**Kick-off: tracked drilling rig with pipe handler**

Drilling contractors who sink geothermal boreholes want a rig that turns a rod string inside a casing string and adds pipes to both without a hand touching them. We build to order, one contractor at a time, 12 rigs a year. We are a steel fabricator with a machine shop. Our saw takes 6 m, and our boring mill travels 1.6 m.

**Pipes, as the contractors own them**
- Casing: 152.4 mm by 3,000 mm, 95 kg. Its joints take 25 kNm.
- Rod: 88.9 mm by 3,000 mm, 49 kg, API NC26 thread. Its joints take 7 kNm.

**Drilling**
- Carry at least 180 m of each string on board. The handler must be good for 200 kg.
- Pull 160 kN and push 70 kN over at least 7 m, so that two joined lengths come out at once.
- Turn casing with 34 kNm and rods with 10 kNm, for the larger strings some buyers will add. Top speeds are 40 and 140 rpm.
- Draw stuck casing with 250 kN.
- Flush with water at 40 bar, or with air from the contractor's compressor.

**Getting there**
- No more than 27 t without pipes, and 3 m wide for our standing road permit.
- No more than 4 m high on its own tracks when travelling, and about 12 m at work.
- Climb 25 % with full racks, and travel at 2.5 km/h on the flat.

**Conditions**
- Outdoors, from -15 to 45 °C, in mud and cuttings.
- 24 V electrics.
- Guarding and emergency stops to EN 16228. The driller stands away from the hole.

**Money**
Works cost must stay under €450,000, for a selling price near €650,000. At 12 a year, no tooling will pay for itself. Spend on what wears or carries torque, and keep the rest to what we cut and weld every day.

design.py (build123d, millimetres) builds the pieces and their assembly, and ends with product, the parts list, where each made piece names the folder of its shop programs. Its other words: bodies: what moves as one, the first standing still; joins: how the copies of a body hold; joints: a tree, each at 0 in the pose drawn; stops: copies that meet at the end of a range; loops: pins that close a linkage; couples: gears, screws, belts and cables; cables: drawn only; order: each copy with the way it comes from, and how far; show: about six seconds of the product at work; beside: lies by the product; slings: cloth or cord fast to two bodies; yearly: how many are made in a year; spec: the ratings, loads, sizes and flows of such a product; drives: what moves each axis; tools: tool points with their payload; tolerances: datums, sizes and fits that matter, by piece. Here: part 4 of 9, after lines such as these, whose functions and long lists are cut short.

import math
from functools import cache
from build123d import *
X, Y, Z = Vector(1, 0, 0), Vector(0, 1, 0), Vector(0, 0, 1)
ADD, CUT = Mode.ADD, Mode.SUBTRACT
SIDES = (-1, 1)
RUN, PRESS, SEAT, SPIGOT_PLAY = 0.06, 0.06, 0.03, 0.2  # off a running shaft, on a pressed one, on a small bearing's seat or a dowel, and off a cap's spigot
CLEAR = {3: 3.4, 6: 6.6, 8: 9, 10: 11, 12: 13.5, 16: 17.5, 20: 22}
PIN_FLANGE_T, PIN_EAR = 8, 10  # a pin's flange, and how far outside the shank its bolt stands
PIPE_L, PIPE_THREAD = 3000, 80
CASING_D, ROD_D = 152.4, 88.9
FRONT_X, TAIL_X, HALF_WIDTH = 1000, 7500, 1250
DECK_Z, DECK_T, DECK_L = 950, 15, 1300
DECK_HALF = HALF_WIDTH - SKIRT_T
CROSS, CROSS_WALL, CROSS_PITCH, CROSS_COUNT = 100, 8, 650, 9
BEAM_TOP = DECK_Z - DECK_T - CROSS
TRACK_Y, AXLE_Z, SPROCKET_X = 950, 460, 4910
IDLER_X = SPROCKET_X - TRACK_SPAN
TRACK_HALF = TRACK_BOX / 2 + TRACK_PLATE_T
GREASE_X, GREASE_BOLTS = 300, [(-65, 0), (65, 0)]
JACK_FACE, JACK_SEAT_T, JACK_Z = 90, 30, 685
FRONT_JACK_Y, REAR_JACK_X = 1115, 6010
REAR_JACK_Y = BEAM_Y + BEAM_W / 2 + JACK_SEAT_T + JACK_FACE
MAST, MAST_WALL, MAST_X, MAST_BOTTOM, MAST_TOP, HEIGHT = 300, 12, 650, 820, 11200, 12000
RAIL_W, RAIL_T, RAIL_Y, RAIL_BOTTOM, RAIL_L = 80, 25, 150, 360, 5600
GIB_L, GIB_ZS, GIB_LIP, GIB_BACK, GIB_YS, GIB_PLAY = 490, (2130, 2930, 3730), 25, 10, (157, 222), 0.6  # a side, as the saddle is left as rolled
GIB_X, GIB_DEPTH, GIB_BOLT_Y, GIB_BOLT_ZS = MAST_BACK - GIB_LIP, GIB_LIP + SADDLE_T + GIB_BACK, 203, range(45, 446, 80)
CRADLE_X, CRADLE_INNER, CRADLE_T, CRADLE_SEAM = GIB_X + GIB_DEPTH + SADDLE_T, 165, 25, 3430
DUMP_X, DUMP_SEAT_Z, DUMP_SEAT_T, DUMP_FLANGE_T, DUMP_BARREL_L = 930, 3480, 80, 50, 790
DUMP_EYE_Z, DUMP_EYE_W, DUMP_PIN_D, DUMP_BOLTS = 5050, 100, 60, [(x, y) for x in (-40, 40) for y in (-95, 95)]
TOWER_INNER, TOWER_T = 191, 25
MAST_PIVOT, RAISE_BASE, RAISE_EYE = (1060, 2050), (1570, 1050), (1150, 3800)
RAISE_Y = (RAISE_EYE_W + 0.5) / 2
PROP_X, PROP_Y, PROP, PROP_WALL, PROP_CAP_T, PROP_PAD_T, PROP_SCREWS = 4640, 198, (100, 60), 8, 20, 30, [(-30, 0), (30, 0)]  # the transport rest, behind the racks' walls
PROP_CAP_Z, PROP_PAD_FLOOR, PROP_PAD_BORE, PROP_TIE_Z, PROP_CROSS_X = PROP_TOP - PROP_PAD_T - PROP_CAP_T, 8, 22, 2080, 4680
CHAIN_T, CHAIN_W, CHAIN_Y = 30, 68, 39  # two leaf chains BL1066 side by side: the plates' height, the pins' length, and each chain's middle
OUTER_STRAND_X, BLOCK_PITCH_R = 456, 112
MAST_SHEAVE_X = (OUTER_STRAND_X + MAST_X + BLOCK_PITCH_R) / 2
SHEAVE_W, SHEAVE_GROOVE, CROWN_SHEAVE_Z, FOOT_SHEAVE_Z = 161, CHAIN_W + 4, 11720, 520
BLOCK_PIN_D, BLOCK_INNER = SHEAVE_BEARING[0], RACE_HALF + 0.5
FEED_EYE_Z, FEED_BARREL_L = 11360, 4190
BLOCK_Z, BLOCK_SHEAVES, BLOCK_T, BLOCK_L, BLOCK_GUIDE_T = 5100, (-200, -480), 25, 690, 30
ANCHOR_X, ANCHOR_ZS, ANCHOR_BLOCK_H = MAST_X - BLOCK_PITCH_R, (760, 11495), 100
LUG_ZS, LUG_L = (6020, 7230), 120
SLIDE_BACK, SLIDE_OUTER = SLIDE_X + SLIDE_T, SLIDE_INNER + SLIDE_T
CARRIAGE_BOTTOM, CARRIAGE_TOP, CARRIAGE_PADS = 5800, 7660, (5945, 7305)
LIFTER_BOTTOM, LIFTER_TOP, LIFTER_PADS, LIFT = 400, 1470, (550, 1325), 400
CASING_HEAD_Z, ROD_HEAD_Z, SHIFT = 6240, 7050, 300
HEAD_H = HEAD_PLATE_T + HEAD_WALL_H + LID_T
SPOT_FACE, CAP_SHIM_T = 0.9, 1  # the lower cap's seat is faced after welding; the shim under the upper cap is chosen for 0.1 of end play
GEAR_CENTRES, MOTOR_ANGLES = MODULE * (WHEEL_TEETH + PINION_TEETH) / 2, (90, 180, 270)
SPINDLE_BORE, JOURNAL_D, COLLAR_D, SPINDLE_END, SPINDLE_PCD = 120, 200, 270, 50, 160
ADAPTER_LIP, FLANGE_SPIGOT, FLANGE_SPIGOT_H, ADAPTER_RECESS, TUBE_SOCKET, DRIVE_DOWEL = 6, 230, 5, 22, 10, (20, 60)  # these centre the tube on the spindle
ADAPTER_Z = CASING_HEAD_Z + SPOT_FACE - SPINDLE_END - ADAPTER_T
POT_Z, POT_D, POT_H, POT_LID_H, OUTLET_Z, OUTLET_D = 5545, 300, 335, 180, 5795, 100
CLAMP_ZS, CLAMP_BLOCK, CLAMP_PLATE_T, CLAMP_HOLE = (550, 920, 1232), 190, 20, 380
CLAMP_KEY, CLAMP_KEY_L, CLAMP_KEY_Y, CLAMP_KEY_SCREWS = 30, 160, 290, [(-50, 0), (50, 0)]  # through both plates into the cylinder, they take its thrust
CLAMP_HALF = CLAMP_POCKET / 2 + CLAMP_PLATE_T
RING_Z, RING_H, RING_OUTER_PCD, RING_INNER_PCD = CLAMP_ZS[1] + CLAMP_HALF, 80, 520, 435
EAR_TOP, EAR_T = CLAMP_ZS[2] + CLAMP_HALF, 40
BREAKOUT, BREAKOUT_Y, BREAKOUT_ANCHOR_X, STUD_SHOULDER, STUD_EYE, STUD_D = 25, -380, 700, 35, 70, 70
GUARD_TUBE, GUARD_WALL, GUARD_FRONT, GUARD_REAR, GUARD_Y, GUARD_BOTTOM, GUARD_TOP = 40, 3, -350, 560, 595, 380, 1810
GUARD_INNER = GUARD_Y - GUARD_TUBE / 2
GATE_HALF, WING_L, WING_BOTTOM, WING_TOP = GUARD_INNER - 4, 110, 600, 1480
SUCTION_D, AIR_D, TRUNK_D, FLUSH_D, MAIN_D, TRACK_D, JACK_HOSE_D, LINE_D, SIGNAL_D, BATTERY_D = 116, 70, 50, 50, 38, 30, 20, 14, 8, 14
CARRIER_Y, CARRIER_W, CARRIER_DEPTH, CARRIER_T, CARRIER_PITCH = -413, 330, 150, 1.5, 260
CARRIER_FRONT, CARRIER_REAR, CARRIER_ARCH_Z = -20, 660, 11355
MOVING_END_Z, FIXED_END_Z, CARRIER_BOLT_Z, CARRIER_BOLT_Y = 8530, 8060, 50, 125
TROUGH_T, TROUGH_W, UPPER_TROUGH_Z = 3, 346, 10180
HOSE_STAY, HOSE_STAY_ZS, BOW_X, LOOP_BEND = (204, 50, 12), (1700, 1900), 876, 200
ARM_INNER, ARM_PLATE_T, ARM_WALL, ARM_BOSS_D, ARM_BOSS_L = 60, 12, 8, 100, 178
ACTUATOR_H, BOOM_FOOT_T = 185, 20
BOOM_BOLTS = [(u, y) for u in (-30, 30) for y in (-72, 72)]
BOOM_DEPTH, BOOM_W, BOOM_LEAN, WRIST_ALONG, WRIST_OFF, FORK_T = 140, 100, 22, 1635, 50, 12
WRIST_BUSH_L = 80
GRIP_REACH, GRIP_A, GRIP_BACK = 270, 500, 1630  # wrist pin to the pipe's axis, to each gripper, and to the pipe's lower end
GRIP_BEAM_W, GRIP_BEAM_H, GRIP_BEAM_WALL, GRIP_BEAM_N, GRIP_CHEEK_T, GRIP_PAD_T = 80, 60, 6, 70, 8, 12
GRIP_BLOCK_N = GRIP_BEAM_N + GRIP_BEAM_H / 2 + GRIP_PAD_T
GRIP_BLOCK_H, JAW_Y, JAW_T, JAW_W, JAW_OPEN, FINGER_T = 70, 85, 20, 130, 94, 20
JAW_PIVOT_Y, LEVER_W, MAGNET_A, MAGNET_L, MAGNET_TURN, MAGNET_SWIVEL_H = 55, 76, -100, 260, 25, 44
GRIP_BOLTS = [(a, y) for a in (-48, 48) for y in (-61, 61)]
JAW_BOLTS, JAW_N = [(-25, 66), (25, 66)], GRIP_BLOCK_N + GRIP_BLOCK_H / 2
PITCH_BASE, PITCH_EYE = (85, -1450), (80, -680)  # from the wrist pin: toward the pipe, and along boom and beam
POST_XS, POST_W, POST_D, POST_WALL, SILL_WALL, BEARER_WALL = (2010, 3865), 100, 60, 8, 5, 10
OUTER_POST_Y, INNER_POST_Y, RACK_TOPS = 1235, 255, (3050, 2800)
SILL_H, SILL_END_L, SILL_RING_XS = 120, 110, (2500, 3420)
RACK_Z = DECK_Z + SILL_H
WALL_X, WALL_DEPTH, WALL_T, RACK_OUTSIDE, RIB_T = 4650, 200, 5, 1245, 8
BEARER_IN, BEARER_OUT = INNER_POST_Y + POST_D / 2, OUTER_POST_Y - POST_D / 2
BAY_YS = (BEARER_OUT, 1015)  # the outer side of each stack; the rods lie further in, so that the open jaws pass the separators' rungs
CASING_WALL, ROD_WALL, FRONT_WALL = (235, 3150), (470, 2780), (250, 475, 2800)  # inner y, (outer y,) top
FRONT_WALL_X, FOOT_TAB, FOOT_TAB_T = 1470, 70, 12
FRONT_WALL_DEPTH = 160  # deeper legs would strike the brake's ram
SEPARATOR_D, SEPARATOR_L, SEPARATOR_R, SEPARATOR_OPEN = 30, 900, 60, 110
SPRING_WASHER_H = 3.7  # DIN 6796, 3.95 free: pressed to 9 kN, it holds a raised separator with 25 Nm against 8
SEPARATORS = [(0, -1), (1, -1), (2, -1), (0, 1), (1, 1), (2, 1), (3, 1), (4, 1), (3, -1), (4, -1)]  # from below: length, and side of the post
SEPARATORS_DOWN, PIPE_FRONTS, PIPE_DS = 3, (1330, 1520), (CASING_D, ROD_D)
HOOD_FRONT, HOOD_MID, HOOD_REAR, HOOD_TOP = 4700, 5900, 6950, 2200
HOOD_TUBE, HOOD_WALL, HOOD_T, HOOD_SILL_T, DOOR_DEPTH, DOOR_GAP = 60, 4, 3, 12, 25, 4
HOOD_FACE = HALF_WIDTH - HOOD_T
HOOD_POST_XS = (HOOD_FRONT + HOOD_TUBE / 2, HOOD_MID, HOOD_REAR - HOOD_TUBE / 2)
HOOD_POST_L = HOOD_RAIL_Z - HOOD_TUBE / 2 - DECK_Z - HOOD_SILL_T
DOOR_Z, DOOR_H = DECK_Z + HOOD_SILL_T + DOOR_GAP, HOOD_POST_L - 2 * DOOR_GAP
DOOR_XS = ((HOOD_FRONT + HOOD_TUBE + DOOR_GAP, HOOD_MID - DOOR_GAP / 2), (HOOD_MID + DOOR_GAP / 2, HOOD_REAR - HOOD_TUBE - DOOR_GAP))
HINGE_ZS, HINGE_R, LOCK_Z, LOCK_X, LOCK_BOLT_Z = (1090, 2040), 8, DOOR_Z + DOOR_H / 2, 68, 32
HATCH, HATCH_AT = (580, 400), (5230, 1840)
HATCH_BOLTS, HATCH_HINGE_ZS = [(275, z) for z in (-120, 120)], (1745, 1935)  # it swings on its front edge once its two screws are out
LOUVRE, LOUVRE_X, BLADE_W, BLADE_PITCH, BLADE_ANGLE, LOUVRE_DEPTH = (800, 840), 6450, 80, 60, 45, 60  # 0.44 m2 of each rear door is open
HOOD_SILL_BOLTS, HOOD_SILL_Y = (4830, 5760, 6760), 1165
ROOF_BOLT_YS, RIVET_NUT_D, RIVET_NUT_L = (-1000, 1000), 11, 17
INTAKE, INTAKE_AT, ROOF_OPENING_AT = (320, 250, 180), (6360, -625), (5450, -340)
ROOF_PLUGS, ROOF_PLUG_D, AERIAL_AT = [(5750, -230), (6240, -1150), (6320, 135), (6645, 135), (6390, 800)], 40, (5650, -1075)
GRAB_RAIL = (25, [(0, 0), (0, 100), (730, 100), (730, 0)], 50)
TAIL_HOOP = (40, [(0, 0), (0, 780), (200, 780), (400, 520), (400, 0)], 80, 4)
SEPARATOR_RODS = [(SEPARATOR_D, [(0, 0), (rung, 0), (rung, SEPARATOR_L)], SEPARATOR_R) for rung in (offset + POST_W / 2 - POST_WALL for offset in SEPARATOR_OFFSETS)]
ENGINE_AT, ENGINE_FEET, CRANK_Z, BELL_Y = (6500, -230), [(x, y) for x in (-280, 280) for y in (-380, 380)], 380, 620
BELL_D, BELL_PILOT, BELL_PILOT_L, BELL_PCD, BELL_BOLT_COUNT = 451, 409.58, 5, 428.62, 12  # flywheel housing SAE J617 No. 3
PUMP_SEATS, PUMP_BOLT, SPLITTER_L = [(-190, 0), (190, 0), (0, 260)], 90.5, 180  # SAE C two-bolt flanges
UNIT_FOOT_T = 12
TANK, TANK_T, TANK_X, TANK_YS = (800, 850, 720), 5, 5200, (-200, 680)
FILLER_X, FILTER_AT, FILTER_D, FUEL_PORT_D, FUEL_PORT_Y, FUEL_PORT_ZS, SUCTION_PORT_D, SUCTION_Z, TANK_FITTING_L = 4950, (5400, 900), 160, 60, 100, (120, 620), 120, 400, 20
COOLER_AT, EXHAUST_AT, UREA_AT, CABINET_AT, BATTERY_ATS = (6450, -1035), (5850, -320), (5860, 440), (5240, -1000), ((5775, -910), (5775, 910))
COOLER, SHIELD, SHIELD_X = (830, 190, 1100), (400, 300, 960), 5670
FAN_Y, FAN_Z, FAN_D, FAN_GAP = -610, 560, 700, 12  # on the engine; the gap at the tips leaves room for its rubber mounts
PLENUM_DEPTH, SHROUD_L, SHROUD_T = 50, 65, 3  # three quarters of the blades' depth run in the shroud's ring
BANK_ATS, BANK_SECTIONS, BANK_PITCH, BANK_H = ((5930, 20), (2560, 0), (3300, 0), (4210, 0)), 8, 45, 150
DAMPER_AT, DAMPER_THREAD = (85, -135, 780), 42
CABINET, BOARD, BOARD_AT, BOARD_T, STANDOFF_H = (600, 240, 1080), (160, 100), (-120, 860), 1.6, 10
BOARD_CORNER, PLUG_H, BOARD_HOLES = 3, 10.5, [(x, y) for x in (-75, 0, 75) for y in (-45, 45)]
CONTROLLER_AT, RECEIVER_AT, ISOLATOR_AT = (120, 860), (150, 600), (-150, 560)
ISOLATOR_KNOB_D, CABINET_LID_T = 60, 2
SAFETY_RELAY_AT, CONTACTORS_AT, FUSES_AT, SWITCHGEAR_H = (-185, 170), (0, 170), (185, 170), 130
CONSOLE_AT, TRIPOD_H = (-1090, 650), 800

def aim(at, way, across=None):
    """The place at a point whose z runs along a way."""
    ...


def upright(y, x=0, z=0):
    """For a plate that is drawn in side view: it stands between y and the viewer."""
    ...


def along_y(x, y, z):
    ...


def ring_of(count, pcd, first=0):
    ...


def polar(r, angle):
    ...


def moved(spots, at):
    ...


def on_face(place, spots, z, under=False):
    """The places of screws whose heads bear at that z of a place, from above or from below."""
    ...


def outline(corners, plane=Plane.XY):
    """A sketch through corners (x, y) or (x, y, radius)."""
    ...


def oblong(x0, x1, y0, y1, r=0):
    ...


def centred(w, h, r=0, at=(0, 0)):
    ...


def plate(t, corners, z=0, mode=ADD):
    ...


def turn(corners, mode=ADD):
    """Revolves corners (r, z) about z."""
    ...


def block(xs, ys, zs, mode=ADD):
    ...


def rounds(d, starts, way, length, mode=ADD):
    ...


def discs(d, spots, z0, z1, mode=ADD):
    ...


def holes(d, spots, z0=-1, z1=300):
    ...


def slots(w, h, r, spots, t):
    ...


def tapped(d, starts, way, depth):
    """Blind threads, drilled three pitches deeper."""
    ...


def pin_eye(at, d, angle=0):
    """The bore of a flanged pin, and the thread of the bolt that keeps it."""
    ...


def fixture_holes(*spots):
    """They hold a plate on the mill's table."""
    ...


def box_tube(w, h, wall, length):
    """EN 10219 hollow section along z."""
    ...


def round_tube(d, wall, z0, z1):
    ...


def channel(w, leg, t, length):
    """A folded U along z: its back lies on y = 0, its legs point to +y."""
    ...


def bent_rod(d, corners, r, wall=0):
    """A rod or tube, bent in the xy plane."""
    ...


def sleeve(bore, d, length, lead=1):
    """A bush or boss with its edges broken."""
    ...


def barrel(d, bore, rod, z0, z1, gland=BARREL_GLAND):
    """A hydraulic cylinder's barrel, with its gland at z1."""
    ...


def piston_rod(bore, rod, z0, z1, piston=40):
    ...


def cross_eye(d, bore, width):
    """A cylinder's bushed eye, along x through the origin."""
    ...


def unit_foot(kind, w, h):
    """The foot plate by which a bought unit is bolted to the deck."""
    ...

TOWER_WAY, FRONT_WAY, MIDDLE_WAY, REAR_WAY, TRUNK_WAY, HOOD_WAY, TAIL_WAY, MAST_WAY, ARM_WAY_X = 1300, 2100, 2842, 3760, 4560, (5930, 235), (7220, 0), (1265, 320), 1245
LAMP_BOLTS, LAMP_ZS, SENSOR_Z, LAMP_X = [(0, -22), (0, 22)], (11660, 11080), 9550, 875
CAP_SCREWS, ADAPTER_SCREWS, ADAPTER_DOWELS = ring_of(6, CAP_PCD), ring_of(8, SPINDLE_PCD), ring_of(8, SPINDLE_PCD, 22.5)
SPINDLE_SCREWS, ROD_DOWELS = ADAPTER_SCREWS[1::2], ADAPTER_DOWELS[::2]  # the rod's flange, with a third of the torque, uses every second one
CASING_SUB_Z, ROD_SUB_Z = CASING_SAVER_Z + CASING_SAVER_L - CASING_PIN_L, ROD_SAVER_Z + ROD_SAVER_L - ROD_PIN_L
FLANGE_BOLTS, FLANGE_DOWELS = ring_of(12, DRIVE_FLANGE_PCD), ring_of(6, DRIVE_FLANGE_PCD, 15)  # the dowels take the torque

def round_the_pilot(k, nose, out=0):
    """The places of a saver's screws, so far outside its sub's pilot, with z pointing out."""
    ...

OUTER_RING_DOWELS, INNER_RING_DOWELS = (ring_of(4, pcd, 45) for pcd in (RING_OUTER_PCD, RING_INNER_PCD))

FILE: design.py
def make_slew_shaft():
    with BuildPart() as p:
        turn([(0, 50.1), (60, 50.1), (60, ACTUATOR_H - 30), (95, ACTUATOR_H - 30), (95, ACTUATOR_H), (0, ACTUATOR_H)])
        holes(16, BOOM_BOLTS, ACTUATOR_H - 30, ACTUATOR_H)
    return p.part


def make_boom_foot():
    with BuildPart() as p:
        plate(BOOM_FOOT_T, oblong(-95, 120, -95, 95, 45))
        holes(CLEAR[16], BOOM_BOLTS)
    return p.part


BOOM_L, BOOM_START = WRIST_ALONG - 90, 100


def make_boom():  # its foot is mitred
    with BuildPart() as p:
        box_tube(BOOM_DEPTH, BOOM_W, ARM_WALL, BOOM_START + BOOM_L)
        split(bisect_by=Plane((0, 0, BOOM_START), z_dir=(-math.sin(math.radians(BOOM_LEAN)), 0, math.cos(math.radians(BOOM_LEAN)))), keep=Keep.TOP)
    return p.part


def make_wrist_fork():  # x points to the pipe and y along the boom, from the wrist pin
    with BuildPart() as p:
        plate(FORK_T, [(-100, -340, 20), (0, -340, 20), (0, -130, 60), (50, -50, 40), (50, 55, 45), (-50, 55, 45), (-100, -40, 40)])
        pin_eye((0, 0), 40, 270)
        fixture_holes((-50, -250))
    return p.part


def make_pitch_lug():
    with BuildPart() as p:
        plate(FORK_T, [(-160, -75, 15), (-70, -75, 30), (40, -40, 36), (40, 40, 36), (-70, 75, 30), (-160, 75, 15)])
        pin_eye((0, 0), 30, 180)
    return p.part


def make_boom_cover():
    with BuildPart() as p:
        channel(70, 40, TROUGH_T, 1150)
    return p.part


def make_pitch_barrel():
    with BuildPart() as p:
        barrel(62, 50, 30, 26, 740, 40)
        cross_eye(66, 30, BOOM_W - 1)
    return p.part


def make_pitch_rod():
    with BuildPart() as p:
        piston_rod(50, 30, -724, -22)
        cross_eye(62, 30, GRIP_BEAM_W - 1)
    return p.part


def make_gripper_beam():
    with BuildPart() as p:
        box_tube(GRIP_BEAM_H, GRIP_BEAM_W, GRIP_BEAM_WALL, 2 * GRIP_A + 160)
    return p.part


def make_beam_cheek():
    with BuildPart() as p:
        n, a = PITCH_EYE
        plate(GRIP_CHEEK_T, [(46, a - 42, 32), (n + 42, a - 42, 32), (n + 42, a + 60, 20), (92, a + 95, 10), (92, 200, 10), (50, 200, 10), (-58, 40, 50), (-58, -58, 50), (46, -58, 15)])
        holes(76.4, [(0, 0)])
        pin_eye(PITCH_EYE, 30, 90)
        fixture_holes((70, -200))
    return p.part


def make_wrist_boss():
    with BuildPart() as p:
        sleeve(50, 76, BOOM_W - 1)
    return p.part


def make_wrist_bush():
    with BuildPart() as p:
        sleeve(40, 50 + PRESS, WRIST_BUSH_L)
    return p.part


def make_gripper_pad():
    with BuildPart() as p:
        plate(GRIP_PAD_T, centred(JAW_W, 150, 8))
        holes(CLEAR[10], GRIP_BOLTS)
    return p.part

def make_gripper_body():  # x along the pipe, z toward it. Its jaws swing up clear of the neighbours in a layer
    with BuildPart() as p:
        half = LEVER_W / 2 + 0.1
        block((-JAW_W / 2, JAW_W / 2), (-75, 75), (0, GRIP_BLOCK_H))
        for s in SIDES:
            block((-half, half), (s * (JAW_PIVOT_Y - 24), s * 75), (0, GRIP_BLOCK_H), CUT)
            rounds(24.1, [(-half - 18, s * JAW_PIVOT_Y, GRIP_BLOCK_H / 2)], X, 2 * half + 36, CUT)
        holes(10, GRIP_BOLTS, 0, 18)
    return p.part


def make_gripper_lever():  # z points inward from its face, y to the pipe
    with BuildPart() as p:
        pivot = JAW_Y - JAW_PIVOT_Y
        rounds(44, [(-LEVER_W / 2, 0, pivot)], X, LEVER_W)
        rounds(24, [(-LEVER_W / 2 - 17, 0, pivot)], X, LEVER_W + 34)
        block((-LEVER_W / 2, LEVER_W / 2), (10, 64), (0, pivot))
        block((-LEVER_W / 2, LEVER_W / 2), (64, 80), (0, 20))
        holes(12, JAW_BOLTS, 0, 20)
    return p.part


def make_magnet_swivel():  # a worm turns the magnet about z
    with BuildPart() as p:
        plate(18, centred(JAW_W, 150, 8))
        discs(110, [(0, 0)], 18, MAGNET_SWIVEL_H)
        rounds(24, [(-60, 62, 31)], X, 120)
        holes(80.2, [(0, 0)], 20, 30)
        holes(60.2, [(0, 0)], 20)
        holes(10, GRIP_BOLTS, 0, 18)
    return p.part


def magnet(d):
    """It picks the pipe from its layer, turns it parallel to the beam, and holds it until the jaws shut."""
    axis, foot = GRIP_REACH - GRIP_BLOCK_N, MAGNET_SWIVEL_H + 0.1
    discs(80, [(0, 0)], 20.1, 29.9)
    discs(60, [(0, 0)], 29.9, foot)
    plate(axis - d / 2 + 10 - foot, centred(MAGNET_L, 80, 8), foot)
    rounds(d, [(-MAGNET_L, 0, axis)], X, 2 * MAGNET_L, CUT)


def make_casing_magnet():
    with BuildPart() as p:
        magnet(CASING_D)
    return p.part


def make_rod_magnet():
    with BuildPart() as p:
        magnet(ROD_D)
    return p.part


JAW_L = GRIP_REACH - JAW_N


def make_jaw_frame():  # y points to the pipe
    with BuildPart() as p:
        plate(JAW_T, oblong(-JAW_W / 2, JAW_W / 2, 24, JAW_L + 55, 10))
        plate(JAW_T, oblong(-32, 32, 88, JAW_L + 30, 8), mode=CUT)
        holes(CLEAR[12], JAW_BOLTS)
    return p.part


def finger(d):
    """x points from the pipe's axis to the jaw's frame."""
    plate(FINGER_T, oblong(round(0.4 * d), JAW_Y, -49, 49))
    holes(d, [(0, 0)])


def make_casing_finger():
    with BuildPart() as p:
        finger(CASING_D)
    return p.part


def make_rod_finger():
    with BuildPart() as p:
        finger(ROD_D)
    return p.part


def make_pipe(d, wall, thread, bore, taper=0):  # box at z = 0, pin at the top; both ends are upset inward
    with BuildPart() as p:
        r, pin, tip = d / 2, thread / 2, (thread - taper * PIPE_THREAD) / 2
        turn([(pin + 0.2, 0), (r, 0), (r, PIPE_L), (pin, PIPE_L), (tip, PIPE_L + PIPE_THREAD), (bore / 2, PIPE_L + PIPE_THREAD), (bore / 2, PIPE_L - 60), (r - wall, PIPE_L - 80),
              (r - wall, PIPE_THREAD + 80), (bore / 2, PIPE_THREAD + 60), (bore / 2, PIPE_THREAD), (tip + 0.2, PIPE_THREAD)])
    return p.part


# ---------------------------------------------------------------- racks

def separator_z(rack, k):
    return RACK_Z + (k + 1) * (PIPE_DS[rack] + SEPARATOR_D) - SEPARATOR_D / 2


def rack_post(rack):
    """The casings' posts are solid, as a full rack leans on them on a slope."""
    if rack:
        box_tube(POST_W, POST_D, POST_WALL, RACK_TOPS[rack] - DECK_Z)
    else:
        plate(RACK_TOPS[rack] - DECK_Z, centred(POST_W, POST_D))


def outer_post(rack):
    """Each separator's end is drawn against the far wall of the tube, or into the drill's cone in the solid post."""
    rack_post(rack)
    r, slope = (SEPARATOR_D + 1) / 2, math.tan(math.radians(31))
    for k, (_, way) in enumerate(SEPARATORS):
        z = separator_z(rack, k) - DECK_Z
        start = Vector(0 if rack else -way * (POST_W / 2 - POST_WALL - slope / 2), 0, z)
        rounds(2 * r, [start], way * X, POST_W, CUT)
        if not rack:
            with Locations(aim(start, -way * X)):
                Cone(r, 0, r * slope, align=(Align.CENTER, Align.CENTER, Align.MIN), mode=CUT)
        rounds(CLEAR[12], [(0, 0, z)], -way * X, POST_W, CUT)


def separator(k):
    """A rung that turns in its post, and the bar that parts two layers."""
    bent_rod(*SEPARATOR_RODS[k])
    tapped(12, [(0, 0, 0)], X, 24)


def make_casing_outer_post():
    with BuildPart() as p:
        outer_post(0)
    return p.part


def make_rod_outer_post():
    with BuildPart() as p:
        outer_post(1)
    return p.part


def make_casing_inner_post():
    with BuildPart() as p:
        rack_post(0)
    return p.part


def make_rod_inner_post():
    with BuildPart() as p:
        rack_post(1)
    return p.part


def make_rod_guide():  # on the front post, it keeps the rods in their bay
    with BuildPart() as p:
        depth, top = BEARER_OUT - BAY_YS[1], RACK_TOPS[1] - RACK_Z
        plate(RIB_T, [(0, 0), (0, top - 100), (-20, top - 100), (-depth, top - 300, 40), (-depth, 0)])
    return p.part


def make_separator_a():
    with BuildPart() as p:
        separator(0)
    return p.part


def make_separator_b():
    with BuildPart() as p:
        separator(1)
    return p.part


def make_separator_c():
    with BuildPart() as p:
        separator(2)
    return p.part


def make_separator_d():
    with BuildPart() as p:
        separator(3)
    return p.part


def make_separator_e():
    with BuildPart() as p:
        separator(4)
    return p.part


def make_spring_washer():
    with BuildPart() as p:
        turn([(6.5, SPRING_WASHER_H - 3), (13, 0), (14.5, 0), (14.5, 3), (8, SPRING_WASHER_H), (6.5, SPRING_WASHER_H)])
    return p.part


def make_rack_sill():
    with BuildPart() as p:
        box_tube(POST_D, SILL_H, SILL_WALL, POST_XS[1] - POST_XS[0] - POST_W)
    return p.part


def make_sill_end():
    with BuildPart() as p:
        box_tube(POST_D, SILL_H, SILL_WALL, SILL_END_L)
    return p.part


def make_sill_ring():
    with BuildPart() as p:
        plate(8, centred(64, 100, 28, (0, -42)), 1)
        plate(8, centred(48, 84, 20, (0, -42)), 1, CUT)
        block((-15, 15), (-8, 16), (0, 10))
    return p.part


SILL_REAR = POST_XS[1] + POST_W / 2 + SILL_END_L


def make_sill_tail():
    with BuildPart() as p:
        box_tube(POST_D, 60, SILL_WALL, WALL_X - WALL_DEPTH - SILL_REAR)
    return p.part


def make_rack_bearer():
    with BuildPart() as p:
        box_tube(POST_W, SILL_H, BEARER_WALL, BEARER_OUT - BEARER_IN)
    return p.part


def make_post_gusset():
    with BuildPart() as p:
        plate(5, [(-155, 15, 5), (155, 15, 5), (155, SILL_H + 15, 20), (40, SILL_H + 140, 10), (-40, SILL_H + 140, 10), (-155, SILL_H + 15, 20)])
        slots(84, 44, 6, [(0, 70)], 5)
    return p.part


def make_foot_tab():
    with BuildPart() as p:
        plate(FOOT_TAB_T, [(-FOOT_TAB / 2, -40, 10), (FOOT_TAB / 2, -40), (FOOT_TAB / 2, 40), (-FOOT_TAB / 2, 40, 10)])
        holes(CLEAR[12], [(0, 0)])
    return p.part


def end_wall(inner, top):
    """With two holes to lift it by."""
    w, h = RACK_OUTSIDE - inner, top - DECK_Z
    channel(w, WALL_DEPTH, WALL_T, h)
    rounds(40, [(s * (w / 2 - 85), 0, h - 60) for s in SIDES], Y, WALL_T, CUT)


def make_casing_wall():
    with BuildPart() as p:
        end_wall(*CASING_WALL)
    return p.part


def make_rod_wall():
    with BuildPart() as p:
        end_wall(*ROD_WALL)
    return p.part


def make_front_wall():
    with BuildPart() as p:
        w = FRONT_WALL[1] - FRONT_WALL[0]
        channel(w, FRONT_WALL_DEPTH, WALL_T, FRONT_WALL[2] - DECK_Z)
        rounds(25, [(-w / 2, FRONT_WALL_DEPTH / 2, z) for z in range(1230, 1491, 130)], X, w, CUT)
    return p.part


def make_wall_rib():  # with the rod guide and the walls' inner legs, it keeps the rods six abreast
    with BuildPart() as p:
        plate(RIB_T, oblong(-WALL_DEPTH, -WALL_T, 0, ROD_WALL[1] - DECK_Z))
    return p.part


def wall_panel(wall):
    top = wall[1] - DECK_Z - 20
    plate(WALL_T, [(-285, 90, 10), (-15, 90, 10), (-15, top, 10), (-205, top, 10)])
    holes(25, [(-83, top - 55)])


def make_wall_panel():
    with BuildPart() as p:
        wall_panel(CASING_WALL)
    return p.part


def make_rod_wall_panel():
    with BuildPart() as p:
        wall_panel(ROD_WALL)
    return p.part


# ---------------------------------------------------------------- engine housing

HOOD_L = HOOD_REAR - HOOD_FRONT
ROOF_SEAM = HOOD_MID
ROOF_BOLTS = [(x, y) for x in (HOOD_POST_XS[0], HOOD_MID - 15, HOOD_MID + 15, HOOD_POST_XS[2]) for y in ROOF_BOLT_YS]
HOOD_CROSS_L = 2 * HOOD_FACE - 2 * HOOD_TUBE


def make_hood_sill():
    with BuildPart() as p:
        plate(HOOD_SILL_T, oblong(0, HOOD_L, -55, 55))
        holes(CLEAR[12], [(x - HOOD_FRONT, HOOD_SILL_Y - HOOD_FACE + 55) for x in HOOD_SILL_BOLTS])
    return p.part


def make_hood_post():
    with BuildPart() as p:
        box_tube(HOOD_TUBE, HOOD_TUBE, HOOD_WALL, HOOD_POST_L)
    return p.part


def make_hood_rail():
    with BuildPart() as p:
        box_tube(HOOD_TUBE, HOOD_TUBE, HOOD_WALL, HOOD_L)
    return p.part


def make_hood_end_rail():
    with BuildPart() as p:
        box_tube(HOOD_TUBE, HOOD_TUBE, HOOD_WALL, HOOD_CROSS_L)
        rounds(RIVET_NUT_D, [(0, 0, HOOD_CROSS_L / 2 + y) for y in ROOF_BOLT_YS], Y, HOOD_TUBE, CUT)
    return p.part


def make_hood_middle_rail():
    with BuildPart() as p:
        box_tube(HOOD_TUBE, HOOD_TUBE, HOOD_WALL, HOOD_CROSS_L)
        rounds(RIVET_NUT_D, [(x, 0, HOOD_CROSS_L / 2 + y) for x in (-15, 15) for y in ROOF_BOLT_YS], Y, HOOD_TUBE, CUT)
    return p.part


def make_rivet_nut():  # flush head; without the bulge that setting it makes
    with BuildPart() as p:
        round_tube(RIVET_NUT_D, 1.5, -RIVET_NUT_L, 0)
    return p.part


def hood_wall():
    plate(HOOD_T, oblong(10 - HOOD_FACE, HOOD_FACE - 10, 0, HOOD_TOP - DECK_Z - 12))


def make_hood_front():
    with BuildPart() as p:
        hood_wall()
    return p.part


def make_hood_rear():
    with BuildPart() as p:
        hood_wall()
        slots(600, 30, 14, [(y, 450 + 60 * k) for k in range(12) for y in (0, 700)], HOOD_T)
        plate(HOOD_T, centred(200, 120, 40, (1000, 200)), mode=CUT)
    return p.part


def roof(x0, x1):
    """z runs along the rig from x0, y points down."""
    channel(2 * HALF_WIDTH, 50, HOOD_T, x1 - x0)
    rounds(CLEAR[8], [(-y, 0, x - x0) for x, y in ROOF_BOLTS if x0 < x < x1], Y, HOOD_T, CUT)
    rounds(ROOF_PLUG_D, [(-y, 0, x - x0) for x, y in ROOF_PLUGS if x0 < x < x1], Y, HOOD_T, CUT)


def roof_window(at, w, h, x0):
    extrude(outline(centred(h, w, 20, (-at[1], at[0] - x0)), Plane.XZ), amount=HOOD_T, dir=Y, mode=CUT)


def make_front_roof():
    with BuildPart() as p:
        roof(HOOD_FRONT, ROOF_SEAM)
        roof_window(ROOF_OPENING_AT, 380, 520, HOOD_FRONT)  # warm air leaves here
        rounds(CLEAR[16], [(-AERIAL_AT[1], 0, AERIAL_AT[0] - HOOD_FRONT)], Y, HOOD_T, CUT)
        rounds(170, [(-TANK_YS[0], 0, FILLER_X - HOOD_FRONT)], Y, HOOD_T, CUT)  # the fuel cap lies flush in it
    return p.part


def make_rear_roof():
    with BuildPart() as p:
        roof(ROOF_SEAM, HOOD_REAR)
        roof_window(INTAKE_AT, INTAKE[0] - 50, INTAKE[1] - 50, ROOF_SEAM)
    return p.part


def make_roof_plug():
    with BuildPart() as p:
        r = ROOF_PLUG_D / 2 + 0.05
        turn([(0, -8), (r - 1, -8), (r, -5), (r, 0), (28, 0), (28, 2), (0, 4)])
    return p.part


def make_aerial():
    with BuildPart() as p:
        turn([(0, -22), (8, -22), (8, 0), (32, 0), (32, 12), (24, 26), (0, 28)])
    return p.part


def make_intake_hood():
    with BuildPart() as p:
        channel(INTAKE[1], INTAKE[2], HOOD_T, INTAKE[0])
        rounds(22, [(-INTAKE[1], y, z) for y in (50, 95, 140) for z in range(60, 261, 50)], X, 2 * INTAKE[1], CUT)
    return p.part


def make_intake_end():
    with BuildPart() as p:
        plate(HOOD_T, [(-INTAKE[1] / 2, 0), (INTAKE[1] / 2, 0), (INTAKE[1] / 2, INTAKE[2], 7.5), (-INTAKE[1] / 2, INTAKE[2], 7.5)])
    return p.part


def make_grab_rail():
    with BuildPart() as p:
        bent_rod(*GRAB_RAIL)
    return p.part


def door(k):
    """A pan with its face on y = 0, about its middle; it is turned upside down for the far side of the rig."""
    x0, x1 = DOOR_XS[k]
    channel(x1 - x0, DOOR_DEPTH, HOOD_T, DOOR_H)
    lock = HOOD_MID + (2 * k - 1) * LOCK_X - (x0 + x1) / 2
    rounds(26, [(lock, 0, DOOR_H / 2)], Y, HOOD_T, CUT)
    rounds(CLEAR[6], [(lock, 0, DOOR_H / 2 + s * LOCK_BOLT_Z) for s in SIDES], Y, HOOD_T, CUT)


def door_window(corners):
    extrude(outline(corners, Plane.XZ), amount=HOOD_T, dir=Y, mode=CUT)


def make_plain_door():
    with BuildPart() as p:
        door(0)
    return p.part


def make_hatch_door():
    with BuildPart() as p:
        door(0)
        at = HATCH_AT[0] - sum(DOOR_XS[0]) / 2, HATCH_AT[1] - DOOR_Z
        door_window(centred(HATCH[0] - 70, HATCH[1] - 50, 15, at))
        rounds(CLEAR[6], [(x, 0, z) for x, z in moved(HATCH_BOLTS, at)], Y, HOOD_T, CUT)
    return p.part


def make_louvred_door():
    with BuildPart() as p:
        door(1)
        door_window(centred(*LOUVRE, 3, (LOUVRE_X - sum(DOOR_XS[1]) / 2, DOOR_H / 2)))
    return p.part


def make_louvre_blade():  # welded in, as the shop has no louvre punch
    with BuildPart() as p:
        plate(HOOD_T, centred(LOUVRE[0], BLADE_W))
    return p.part


def make_louvre_strip():
    with BuildPart() as p:
        plate(HOOD_T, centred(LOUVRE_DEPTH, LOUVRE[1] + 20))
    return p.part


DUCT_YS = (DOOR_DEPTH - HOOD_FACE - 2, COOLER_AT[1] - COOLER[1] / 2 - 2)


def make_duct_side():  # the cooler draws only through the louvres
    with BuildPart() as p:
        plate(HOOD_T, oblong(*DUCT_YS, HOOD_SILL_T, COOLER[2]))
    return p.part


def make_duct_top():
    with BuildPart() as p:
        plate(HOOD_T, oblong(-COOLER[0] / 2 - HOOD_T, COOLER[0] / 2 + HOOD_T, *DUCT_YS))
    return p.part


def make_hatch():
    with BuildPart() as p:
        plate(HOOD_T, centred(*HATCH, 12))
        holes(CLEAR[6], HATCH_BOLTS)
    return p.part


# ---------------------------------------------------------------- power pack

BELL_BOLTS = ring_of(BELL_BOLT_COUNT, BELL_PCD, 180 / BELL_BOLT_COUNT)


def make_engine():  # six in line, across the rig; its fan points to -y
    with BuildPart() as p:
        block((-190, 190), (-480, 500), (200, 680))
        block((-150, 150), (-440, 420), (40, 200))
        block((-140, 140), (-460, 460), (680, 820))
        block((-110, 110), (-440, 440), (820, 920))
        rounds(BELL_D, [(0, 500, CRANK_Z)], Y, BELL_Y - 500)  # SAE 3 housing
        rounds(BELL_PILOT, [(0, BELL_Y, CRANK_Z)], -Y, BELL_PILOT_L + 1, CUT)
        rounds(120, [(-200, -400, 740)], Y, 800)
        rounds(220, [(-250, -100, 860)], Y, 260)
        rounds(240, [(-160, -560, 1080)], Y, 460)
        rounds(100, [(-180, -200, 760)], Z, 260)
        rounds(110, [(230, y, 380) for y in (-150, 0)], Z, 240)
        rounds(150, [(240, 200, 330), (250, -480, 620)], Y, 230)
        rounds(150, [(0, FAN_Y - 30, FAN_Z)], Y, 170)
        with Locations(*(Pos(0, FAN_Y, FAN_Z) * Rot(0, 360 / 7 * k, 0) * Pos(0, 0, FAN_D / 2 - 150) * Rot(0, 0, 25) for k in range(7))):
            Box(130, 8, 290)
        for x, y in ENGINE_FEET:  # on rubber mounts
            block((x * 0.6, x * 0.88), (y - 45, y + 45), (120, 240))
            discs(90, [(x * 0.72, y)], UNIT_FOOT_T, 120)
            block((x * 0.55, x * 1.1), (y - 50, y + 50), (0, UNIT_FOOT_T))
        holes(CLEAR[12], ENGINE_FEET, 0, UNIT_FOOT_T)
        rounds(10, [(x, BELL_Y, CRANK_Z + z) for x, z in BELL_BOLTS], -Y, 30, CUT)
    return p.part


PUMP_BOLTS = [(0, -PUMP_BOLT), (0, PUMP_BOLT)]


def make_pump_splitter():  # z points away from the engine, y up
    with BuildPart() as p:
        discs(BELL_PILOT - RUN, [(0, 0)], -BELL_PILOT_L, 0)
        discs(BELL_D, [(0, 0)], 0, 15)
        discs(340, [(0, 0)], 15, 80)
        plate(SPLITTER_L - 80, [(-320, -120, 60), (320, -120, 60), (320, 100, 60), (110, 390, 60), (-110, 390, 60), (-320, 100, 60)], 80)
        holes(CLEAR[10], BELL_BOLTS, 0, 15)
        holes(127, PUMP_SEATS, SPLITTER_L - 14, SPLITTER_L)
        holes(16, [spot for at in PUMP_SEATS for spot in moved(PUMP_BOLTS, at)], SPLITTER_L - 30, SPLITTER_L)
    return p.part


def make_pump():
    with BuildPart() as p:
        discs(126.9, [(0, 0)], -12, 0)
        plate(20, centred(150, 220, 50))
        turn([(0, 0), (66, 0), (66, 300), (0, 300)])
        block((-100, 100), (-70, 70), (90, 290))
        discs(100, [(0, 0)], 300, 380)  # gear pump for fan and pilot oil
        holes(CLEAR[16], PUMP_BOLTS, 0, 20)
    return p.part


def make_cooler():  # a plenum over the whole core leads to a ring round the engine's fan
    with BuildPart() as p:
        unit_foot("cooler", 930, 190)
        plate(COOLER[2], centred(*COOLER[:2]))
        for k in range(3):  # water, charge air and oil, side by side
            block((-395 + 270 * k, -145 + 270 * k), (-95, -85), (90, 1010), CUT)
        half, core = COOLER[0] / 2, COOLER[1] / 2
        block((-half, half), (core, core + PLENUM_DEPTH), (UNIT_FOOT_T, COOLER[2]))
        block((SHROUD_T - half, half - SHROUD_T), (core, core + PLENUM_DEPTH - SHROUD_T), (UNIT_FOOT_T + SHROUD_T, COOLER[2] - SHROUD_T), CUT)
        fan = (ENGINE_AT[0] - COOLER_AT[0], core + PLENUM_DEPTH - SHROUD_T, FAN_Z)
        rounds(FAN_D + 2 * FAN_GAP + 4, [fan], Y, SHROUD_T + SHROUD_L)
        rounds(FAN_D + 2 * FAN_GAP, [fan], Y, SHROUD_T + SHROUD_L, CUT)
    return p.part


def make_exhaust_unit():  # lagged; its tail pipe goes down through the deck
    with BuildPart() as p:
        unit_foot("exhaust", 320, 320)
        turn([(0, -470), (60, -470), (60, 0), (150, 0), (150, 880), (70, 960), (0, 960)])
        holes(112, [(0, 0)], -470, 0)
    return p.part


def make_heat_shield():  # between the exhaust unit and the tanks
    with BuildPart() as p:
        channel(*SHIELD[:2], HOOD_T, SHIELD[2])
    return p.part


def make_urea_tank():
    with BuildPart() as p:
        unit_foot("urea", 310, 200)
        plate(560, centred(220, 260, 40))
        discs(80, [(0, 0)], 560, 600)
    return p.part


def make_battery():
    with BuildPart() as p:
        unit_foot("battery", 200, 430)
        block((-88, 88), (-175, 175), (0, 240))
        discs(19, [(50, -140), (50, 140)], 240, 260)
    return p.part


def make_valve_bank():
    with BuildPart() as p:
        unit_foot("bank", 460, 160)
        for k in range(BANK_SECTIONS):
            x = BANK_PITCH * (k - BANK_SECTIONS / 2)
            block((x, x + BANK_PITCH), (-70, 70), (0, BANK_H))
            rounds(38, [(x + BANK_PITCH / 2, -125, 90)], Y, 250)
    return p.part


def make_water_pump():
    with BuildPart() as p:
        unit_foot("water", 400, 560)
        block((-130, 130), (-220, 220), (0, 330))
        block((-110, 150), (-200, 200), (330, 520))
        rounds(70, [(130, y, 260) for y in (-150, -50, 50, 150)], X, 110)
        rounds(150, [(0, 220, 200)], Y, 240)
        rounds(110, [(130, 0, 100)], X, 110)  # suction strainer, and the coupling for the hose from the water tank
        rounds(70, [(240, 0, 100)], X, 50)
        discs(130, [DAMPER_AT[:2]], 520, DAMPER_AT[2])
        rounds(DAMPER_THREAD, [DAMPER_AT], -Z, 40, CUT)
    return p.part


def make_pulsation_damper():
    with BuildPart() as p:
        turn([(0, -30), (DAMPER_THREAD / 2, -30), (DAMPER_THREAD / 2, 0), (30, 0), (30, 30), (60, 60, 30), (60, 260, 50), (15, 280), (15, 320), (0, 320)])
    return p.part


def make_foam_pump():
    with BuildPart() as p:
        unit_foot("foam", 240, 450)
        block((-100, 100), (-160, 160), (0, 280))
        rounds(120, [(0, 0, 280)], Z, 200)
    return p.part


def make_line_lubricator():
    with BuildPart() as p:
        unit_foot("lubricator", 240, 170)
        turn([(0, 0), (70, 0), (70, 440, 40), (25, 460), (25, 520), (0, 520)])
        for z in (150, 285, 400):  # drain, dosing and filling cocks
            rounds(28, [(60, 0, z)], X, 80)
            block((140, 175), (-4, 4), (z - 12, z + 12))
    return p.part


def make_air_valve():  # the compressor's hose screws onto its union
    with BuildPart() as p:
        unit_foot("air", 160, 170)
        block((-60, 60), (-45, 45), (0, 280))
        turn([(0, 280), (35, 280), (35, 400), (52, 400), (52, 450), (25, 450), (25, 300), (0, 300)])
    return p.part


def make_flushing_manifold():  # air, water and foam each come in through a check valve
    with BuildPart() as p:
        unit_foot("manifold", 160, 400)
        block((-60, 60), (-150, 150), (0, 420))
        discs(70, [(0, y) for y in (-95, 0, 95)], 420, 460)
    return p.part


def make_tail_hoop():
    with BuildPart() as p:
        bent_rod(*TAIL_HOOP)
    return p.part


def tank_shell():
    """An angle along z: two of them make the tank's four long sides."""
    w, h, t = TANK[0], TANK[2] - TANK_T, TANK_T
    plate(TANK[1] - 2 * t, [(0, h), (0, 0, 2.5 * t), (w, 0), (w, t), (t, t, 1.5 * t), (t, h)])


TANK_REAR, TANK_MID, TANK_TOP = TANK_X + TANK[0] / 2, TANK[1] / 2 - TANK_T, DECK_Z + TANK[2]


def tank_top(port_d, port_zs, aside=0):
    tank_shell()
    rounds(100.4, [(TANK_REAR - FILLER_X, 0, TANK_MID)], Y, TANK_T, CUT)
    rounds(port_d, [(0, TANK[2] - z, TANK_MID - aside) for z in port_zs], X, TANK_T, CUT)


def make_tank_bottom():
    with BuildPart() as p:
        tank_shell()
    return p.part


def make_fuel_tank_top():
    with BuildPart() as p:
        tank_top(FUEL_PORT_D, FUEL_PORT_ZS, FUEL_PORT_Y - TANK_YS[0])
    return p.part


def make_oil_tank_top():
    with BuildPart() as p:
        tank_top(SUCTION_PORT_D, [SUCTION_Z])
        rounds(FILTER_D + 0.4, [(TANK_REAR - FILTER_AT[0], 0, TANK_MID + TANK_YS[1] - FILTER_AT[1])], Y, TANK_T, CUT)
    return p.part


def make_tank_end():
    with BuildPart() as p:
        plate(TANK_T, oblong(0, TANK[0], 0, TANK[2], 8))
    return p.part


def make_tank_fitting(bore, d):
    with BuildPart() as p:
        r = d / 2
        turn([(bore / 2, -TANK_T), (r - 0.2, -TANK_T), (r - 0.2, 0), (r + 10, 0), (r + 10, 8), (r, 12), (r, TANK_FITTING_L), (bore / 2, TANK_FITTING_L)])
    return p.part


def make_filler(h):
    with BuildPart() as p:
        turn([(45, -TANK_T), (50, -TANK_T), (50, h - 45), (62, h - 45), (62, h - 5), (0, h), (0, h - 15), (45, h - 15)])
    return p.part


def make_return_filter():
    with BuildPart() as p:
        turn([(0, -380), (FILTER_D / 2, -380), (FILTER_D / 2, 0), (110, 0), (110, 12), (95, 12), (95, 110), (0, 120)])
    return p.part


CABINET_BACK = CABINET[1] / 2 - 12
CABINET_BOLTS = [(-70, 0), (70, 0)]
CABINET_UNITS = (CONTROLLER_AT, RECEIVER_AT, ISOLATOR_AT, SAFETY_RELAY_AT, CONTACTORS_AT, FUSES_AT)
CABINET_GLANDS, GLAND_D = [(x, 330) for x in range(-240, 241, 80)], 40

LID_BOLTS = [(x, z) for x in (-285, 285) for z in (30, CABINET[2] - 15)]


def make_cabinet_lid():
    with BuildPart() as p:
        plate(CABINET_LID_T, oblong(-CABINET[0] / 2, CABINET[0] / 2, UNIT_FOOT_T, CABINET[2], 5))
        holes(CLEAR[6], LID_BOLTS)
        holes(ISOLATOR_KNOB_D + 0.5, [ISOLATOR_AT])
    return p.part


def make_cabinet():  # with its mounting plate and studs
    with BuildPart() as p:
        w, d, h = CABINET
        unit_foot("cabinet", w + 90, 190)
        block((-w / 2, w / 2), (-d / 2, d / 2), (0, h))
        block((3 - w / 2, w / 2 - 3), (-d / 2, CABINET_BACK), (UNIT_FOOT_T, h - 3), CUT)
        rounds(26, [(x, -d / 2, z) for x, z in LID_BOLTS], Y, 20)
        rounds(6, [(x, -d / 2, z) for x, z in LID_BOLTS], Y, 20, CUT)
        studs = [(x, CABINET_BACK, z) for x, z in moved(BOARD_HOLES, BOARD_AT)]
        rounds(6, studs, -Y, STANDOFF_H)
        rounds(3, studs, -Y, STANDOFF_H, CUT)
        rounds(6, [(x, CABINET_BACK, z) for at in CABINET_UNITS for x, z in moved(CABINET_BOLTS, at)], Y, 12, CUT)
        rounds(GLAND_D, [(x, CABINET_BACK, z) for x, z in CABINET_GLANDS], Y, 12, CUT)
    return p.part


def make_cable_gland():  # its insert with a hole for each cable is left out
    with BuildPart() as p:
        discs(GLAND_D, [(0, 0)], -11, 0)
        plate(22, ring_of(6, 46 / math.cos(math.pi / 6)))
        holes(30, [(0, 0)], -11)
    return p.part


def cabinet_unit(h, depth):
    plate(6, centred(160, h, 6))
    plate(depth, centred(116, h, 8))
    holes(CLEAR[6], CABINET_BOLTS)


def make_controller():
    with BuildPart() as p:
        cabinet_unit(200, 50)
    return p.part


def make_radio_receiver():
    with BuildPart() as p:
        cabinet_unit(130, 70)
        rounds(14, [(35, 65, 35)], Y, 15)  # the aerial's socket
    return p.part


def make_isolator():  # its knob stands out through the cabinet's lid, where a hand turns it once the housing's door is open; the lid lifts off over it
    with BuildPart() as p:
        lid = CABINET_BACK + CABINET[1] / 2
        cabinet_unit(150, 60)
        discs(36, [(0, 0)], 60, lid)
        discs(ISOLATOR_KNOB_D, [(0, 0)], lid - 12, lid + 12)
        plate(28, centred(16, ISOLATOR_KNOB_D - 6, 6), lid + 12)
    return p.part


def make_switchgear(depth):  # safety relay, contactors or fuses, each in its case
    with BuildPart() as p:
        cabinet_unit(SWITCHGEAR_H, depth)
    return p.part


def make_valve_board():
    with BuildPart() as p:
        plate(BOARD_T, centred(*BOARD, BOARD_CORNER))
        holes(3.2, BOARD_HOLES)
    return p.part


# ---------------------------------------------------------------- radio console


def make_tripod():
    with BuildPart() as p:
        discs(170, [(0, 0)], TRIPOD_H - 60, TRIPOD_H)
        discs(16, [(0, 0)], TRIPOD_H, TRIPOD_H + 16)
        for k in range(3):
            foot, top = Vector(*polar(430, 240 + 120 * k), 22), Vector(*polar(60, 240 + 120 * k), TRIPOD_H - 30)
            with Locations(aim(foot, top - foot, Z.cross(foot))):
                Box(70, 26, (top - foot).length, align=(Align.CENTER, Align.CENTER, Align.MIN))
            discs(50, [(foot.X, foot.Y)], 0, 50)
    return p.part


def make_console():
    with BuildPart() as p:
        extrude(outline([(-70, 0), (70, 0), (150, 90, 15), (150, 220, 15), (90, 220, 10), (60, 140), (-150, 110, 15), (-150, 70, 15)], Plane.XZ), amount=190, both=True)
        rounds(22, [(-40, y, 110) for y in (-130, -45, 45, 130)], Z, 90)
        rounds(45, [(120, 130, 215)], Z, 30)
        holes(16, [(0, 0)], 0, 20)
    return p.part


# ---------------------------------------------------------------- where the units stand

def outward(s, x, y, z):
    """On the side s of the rig, with z pointing out and y up."""
    return aim((x, s * y, z), s * Y, -s * X)


def pin_bolt(pin, d):
    return pin * Pos(d / 2 + PIN_EAR, 0, PIN_FLANGE_T)


def ends_of(base, eye, across=Y):
    """The places of a cylinder's barrel and rod between two pins."""
    way = Vector(eye) - Vector(base)
    return aim(base, way, across), aim(eye, way, across)


CROSSES = [along_y(FRONT_X + CROSS_PITCH * (k + 1), -DECK_HALF, BEAM_TOP + CROSS / 2) for k in range(CROSS_COUNT)] + [along_y(PROP_CROSS_X, -DECK_HALF, BEAM_TOP + CROSS / 2)]
DRIVES = [aim((SPROCKET_X, s * TRACK_Y, AXLE_Z), s * Y, X) for s in SIDES]
IDLERS = [upright(s * TRACK_Y, IDLER_X, AXLE_Z) for s in SIDES]
JACKS = [aim((FRONT_X - JACK_SEAT_T - JACK_FACE, s * FRONT_JACK_Y, JACK_Z), -Z, X) for s in SIDES] + [aim((REAR_JACK_X, s * REAR_JACK_Y, JACK_Z), -Z, -s * Y) for s in SIDES]
PROPS = [Pos(PROP_X, s * PROP_Y) for s in SIDES]
RAISERS = [ends_of((RAISE_BASE[0], s * RAISE_Y, RAISE_BASE[1]), (RAISE_EYE[0], s * RAISE_Y, RAISE_EYE[1])) for s in SIDES]
HOSE_STAYS = [aim((x - LINE_D - 2 - HOSE_STAY[2], s * y, z), X, s * Y) for x, y, z in zip((MAST_WAY[0], BOW_X), (TOWER_INNER + TOWER_T, GIB_YS[1]), HOSE_STAY_ZS) for s in SIDES]
MAST_PINS = [upright(-TOWER_INNER - TOWER_T, *MAST_PIVOT), upright(-TOWER_INNER - TOWER_T, *RAISE_BASE), upright(-CRADLE_INNER - CRADLE_T, *RAISE_EYE)]
MAST_SHEAVES = [(MAST_SHEAVE_X, z) for z in (FOOT_SHEAVE_Z, CROWN_SHEAVE_Z)]
SHEAVE_PINS = [upright(-MAST / 2, *at) for at in (*MAST_SHEAVES, (MAST_X, FEED_EYE_Z))]
GIBS = [aim((GIB_X + GIB_DEPTH, s * GIB_YS[1], z + GIB_L / 2), -s * Y, s * Z) for s in SIDES for z in GIB_ZS]

DUMP_BASE, DUMP_PIN = Pos(DUMP_X, 0, DUMP_SEAT_Z), upright(-DUMP_EYE_W / 2 - 0.5 - BLOCK_T, DUMP_X, DUMP_EYE_Z) * Rot(0, 0, 180)
GREASE_COVERS = [outward(s, IDLER_X + GREASE_X, TRACK_Y + TRACK_HALF, AXLE_Z) for s in SIDES]
BLOCK_SHEAVE_ATS = [(MAST_X, BLOCK_Z + z) for z in BLOCK_SHEAVES]
ANCHORS = [aim((ANCHOR_X, 0, z), -s * Z, X) for s, z in zip(SIDES, ANCHOR_ZS)]  # z points along the chain
LUGS = [aim((OUTER_STRAND_X, 0, z), s * Z, X) for s, z in zip(SIDES, LUG_ZS)]
BLOCK_PINS = [upright(-BLOCK_INNER - BLOCK_T, MAST_X, BLOCK_Z + z) for z in (*BLOCK_SHEAVES, 0)]
TENSIONERS = [lug * Pos(0, s * CHAIN_Y) for lug in LUGS for s in SIDES]
LAMP_SEATS = [upright(-MAST / 2, LAMP_X, z) for z in (*LAMP_ZS, SENSOR_Z)]
CARRIER_ENDS = [Pos(CARRIER_REAR + CARRIER_DEPTH / 2 + TROUGH_T, CARRIER_Y, FIXED_END_Z) * Rot(0, 0, 90),
                Pos(CARRIER_FRONT - CARRIER_DEPTH / 2 - TROUGH_T, CARRIER_Y, MOVING_END_Z) * Rot(0, 0, -90)]
SHOES = [(s, z) for pads in (CARRIAGE_PADS, LIFTER_PADS) for s in SIDES for z in pads]
PAD_SEATS = [aim((SLIDE_BACK, s * RAIL_Y, z), X, -s * Z) for s, z in SHOES]
HEADS = [Pos(0, 0, z) for z in (CASING_HEAD_Z, ROD_HEAD_Z)]
CAPS = [head * end for head in HEADS for end in (Pos(0, 0, SPOT_FACE), Pos(0, 0, HEAD_H + CAP_SHIM_T) * Rot(180, 0, 0))]
SPINDLES = [head * Pos(0, 0, SPOT_FACE) for head in HEADS]
JOURNALS = [spindle * end for spindle in SPINDLES for end in (Pos(), Pos(0, 0, HEAD_H) * Rot(180, 0, 0))]
PINIONS = [head * Rot(0, 0, a) * Pos(GEAR_CENTRES, 0, 0) for head in HEADS for a in MOTOR_ANGLES]
GLAND, SWIVEL = (spindle * Pos(0, 0, HEAD_H + SPINDLE_END) for spindle in SPINDLES)
DRIVE_DOWEL_SEATS = [b for face, spots in zip((*(spindle * Pos(0, 0, -SPINDLE_END) for spindle in SPINDLES), Pos(0, 0, ADAPTER_Z)), (ADAPTER_DOWELS, ROD_DOWELS, FLANGE_DOWELS))
                     for b in on_face(face, spots, -DRIVE_DOWEL[1] / 2)]
SAVER_SCREWS = [place for k, nose in enumerate((CASING_SUB_Z, ROD_SUB_Z)) for place in round_the_pilot(k, nose)]
POT_COVERS = [Pos(0, 0, POT_Z) * Rot(180, 0, 0), Pos(0, 0, POT_Z + POT_H + POT_LID_H)]
CLAMPS = [Pos(0, 0, z) * Rot(0, 0, a) for z in CLAMP_ZS for a in (180, 0)]
CLAMP_KEYS = [key for clamp in CLAMPS for s in SIDES for key in on_face(clamp, [(0, CLAMP_KEY_Y)], s * CLAMP_HALF, s < 0)]
RING_DOWEL_SEATS = on_face(Pos(), OUTER_RING_DOWELS, RING_Z - CLAMP_PLATE_T) + on_face(Pos(), INNER_RING_DOWELS, RING_Z + RING_H + CLAMP_PLATE_T - DRIVE_DOWEL[1])
BREAKOUT_Z = EAR_TOP + STUD_SHOULDER + STUD_EYE / 2
BREAKOUT_ENDS = ends_of((BREAKOUT_ANCHOR_X, BREAKOUT_Y, BREAKOUT_Z), (0, BREAKOUT_Y, BREAKOUT_Z), Z)
STUDS = [Pos(x, BREAKOUT_Y, EAR_TOP) for x in (BREAKOUT_ANCHOR_X, 0)]
GUARD_MID_Z, GUARD_RAIL_ZS = (GUARD_BOTTOM + GUARD_TOP) / 2, (GUARD_BOTTOM + GUARD_TUBE / 2, GUARD_TOP - GUARD_TUBE / 2)
GATE_HINGE = (GUARD_FRONT - GUARD_TUBE / 2 - HINGE_R, -(GATE_HALF + GUARD_INNER) / 2)
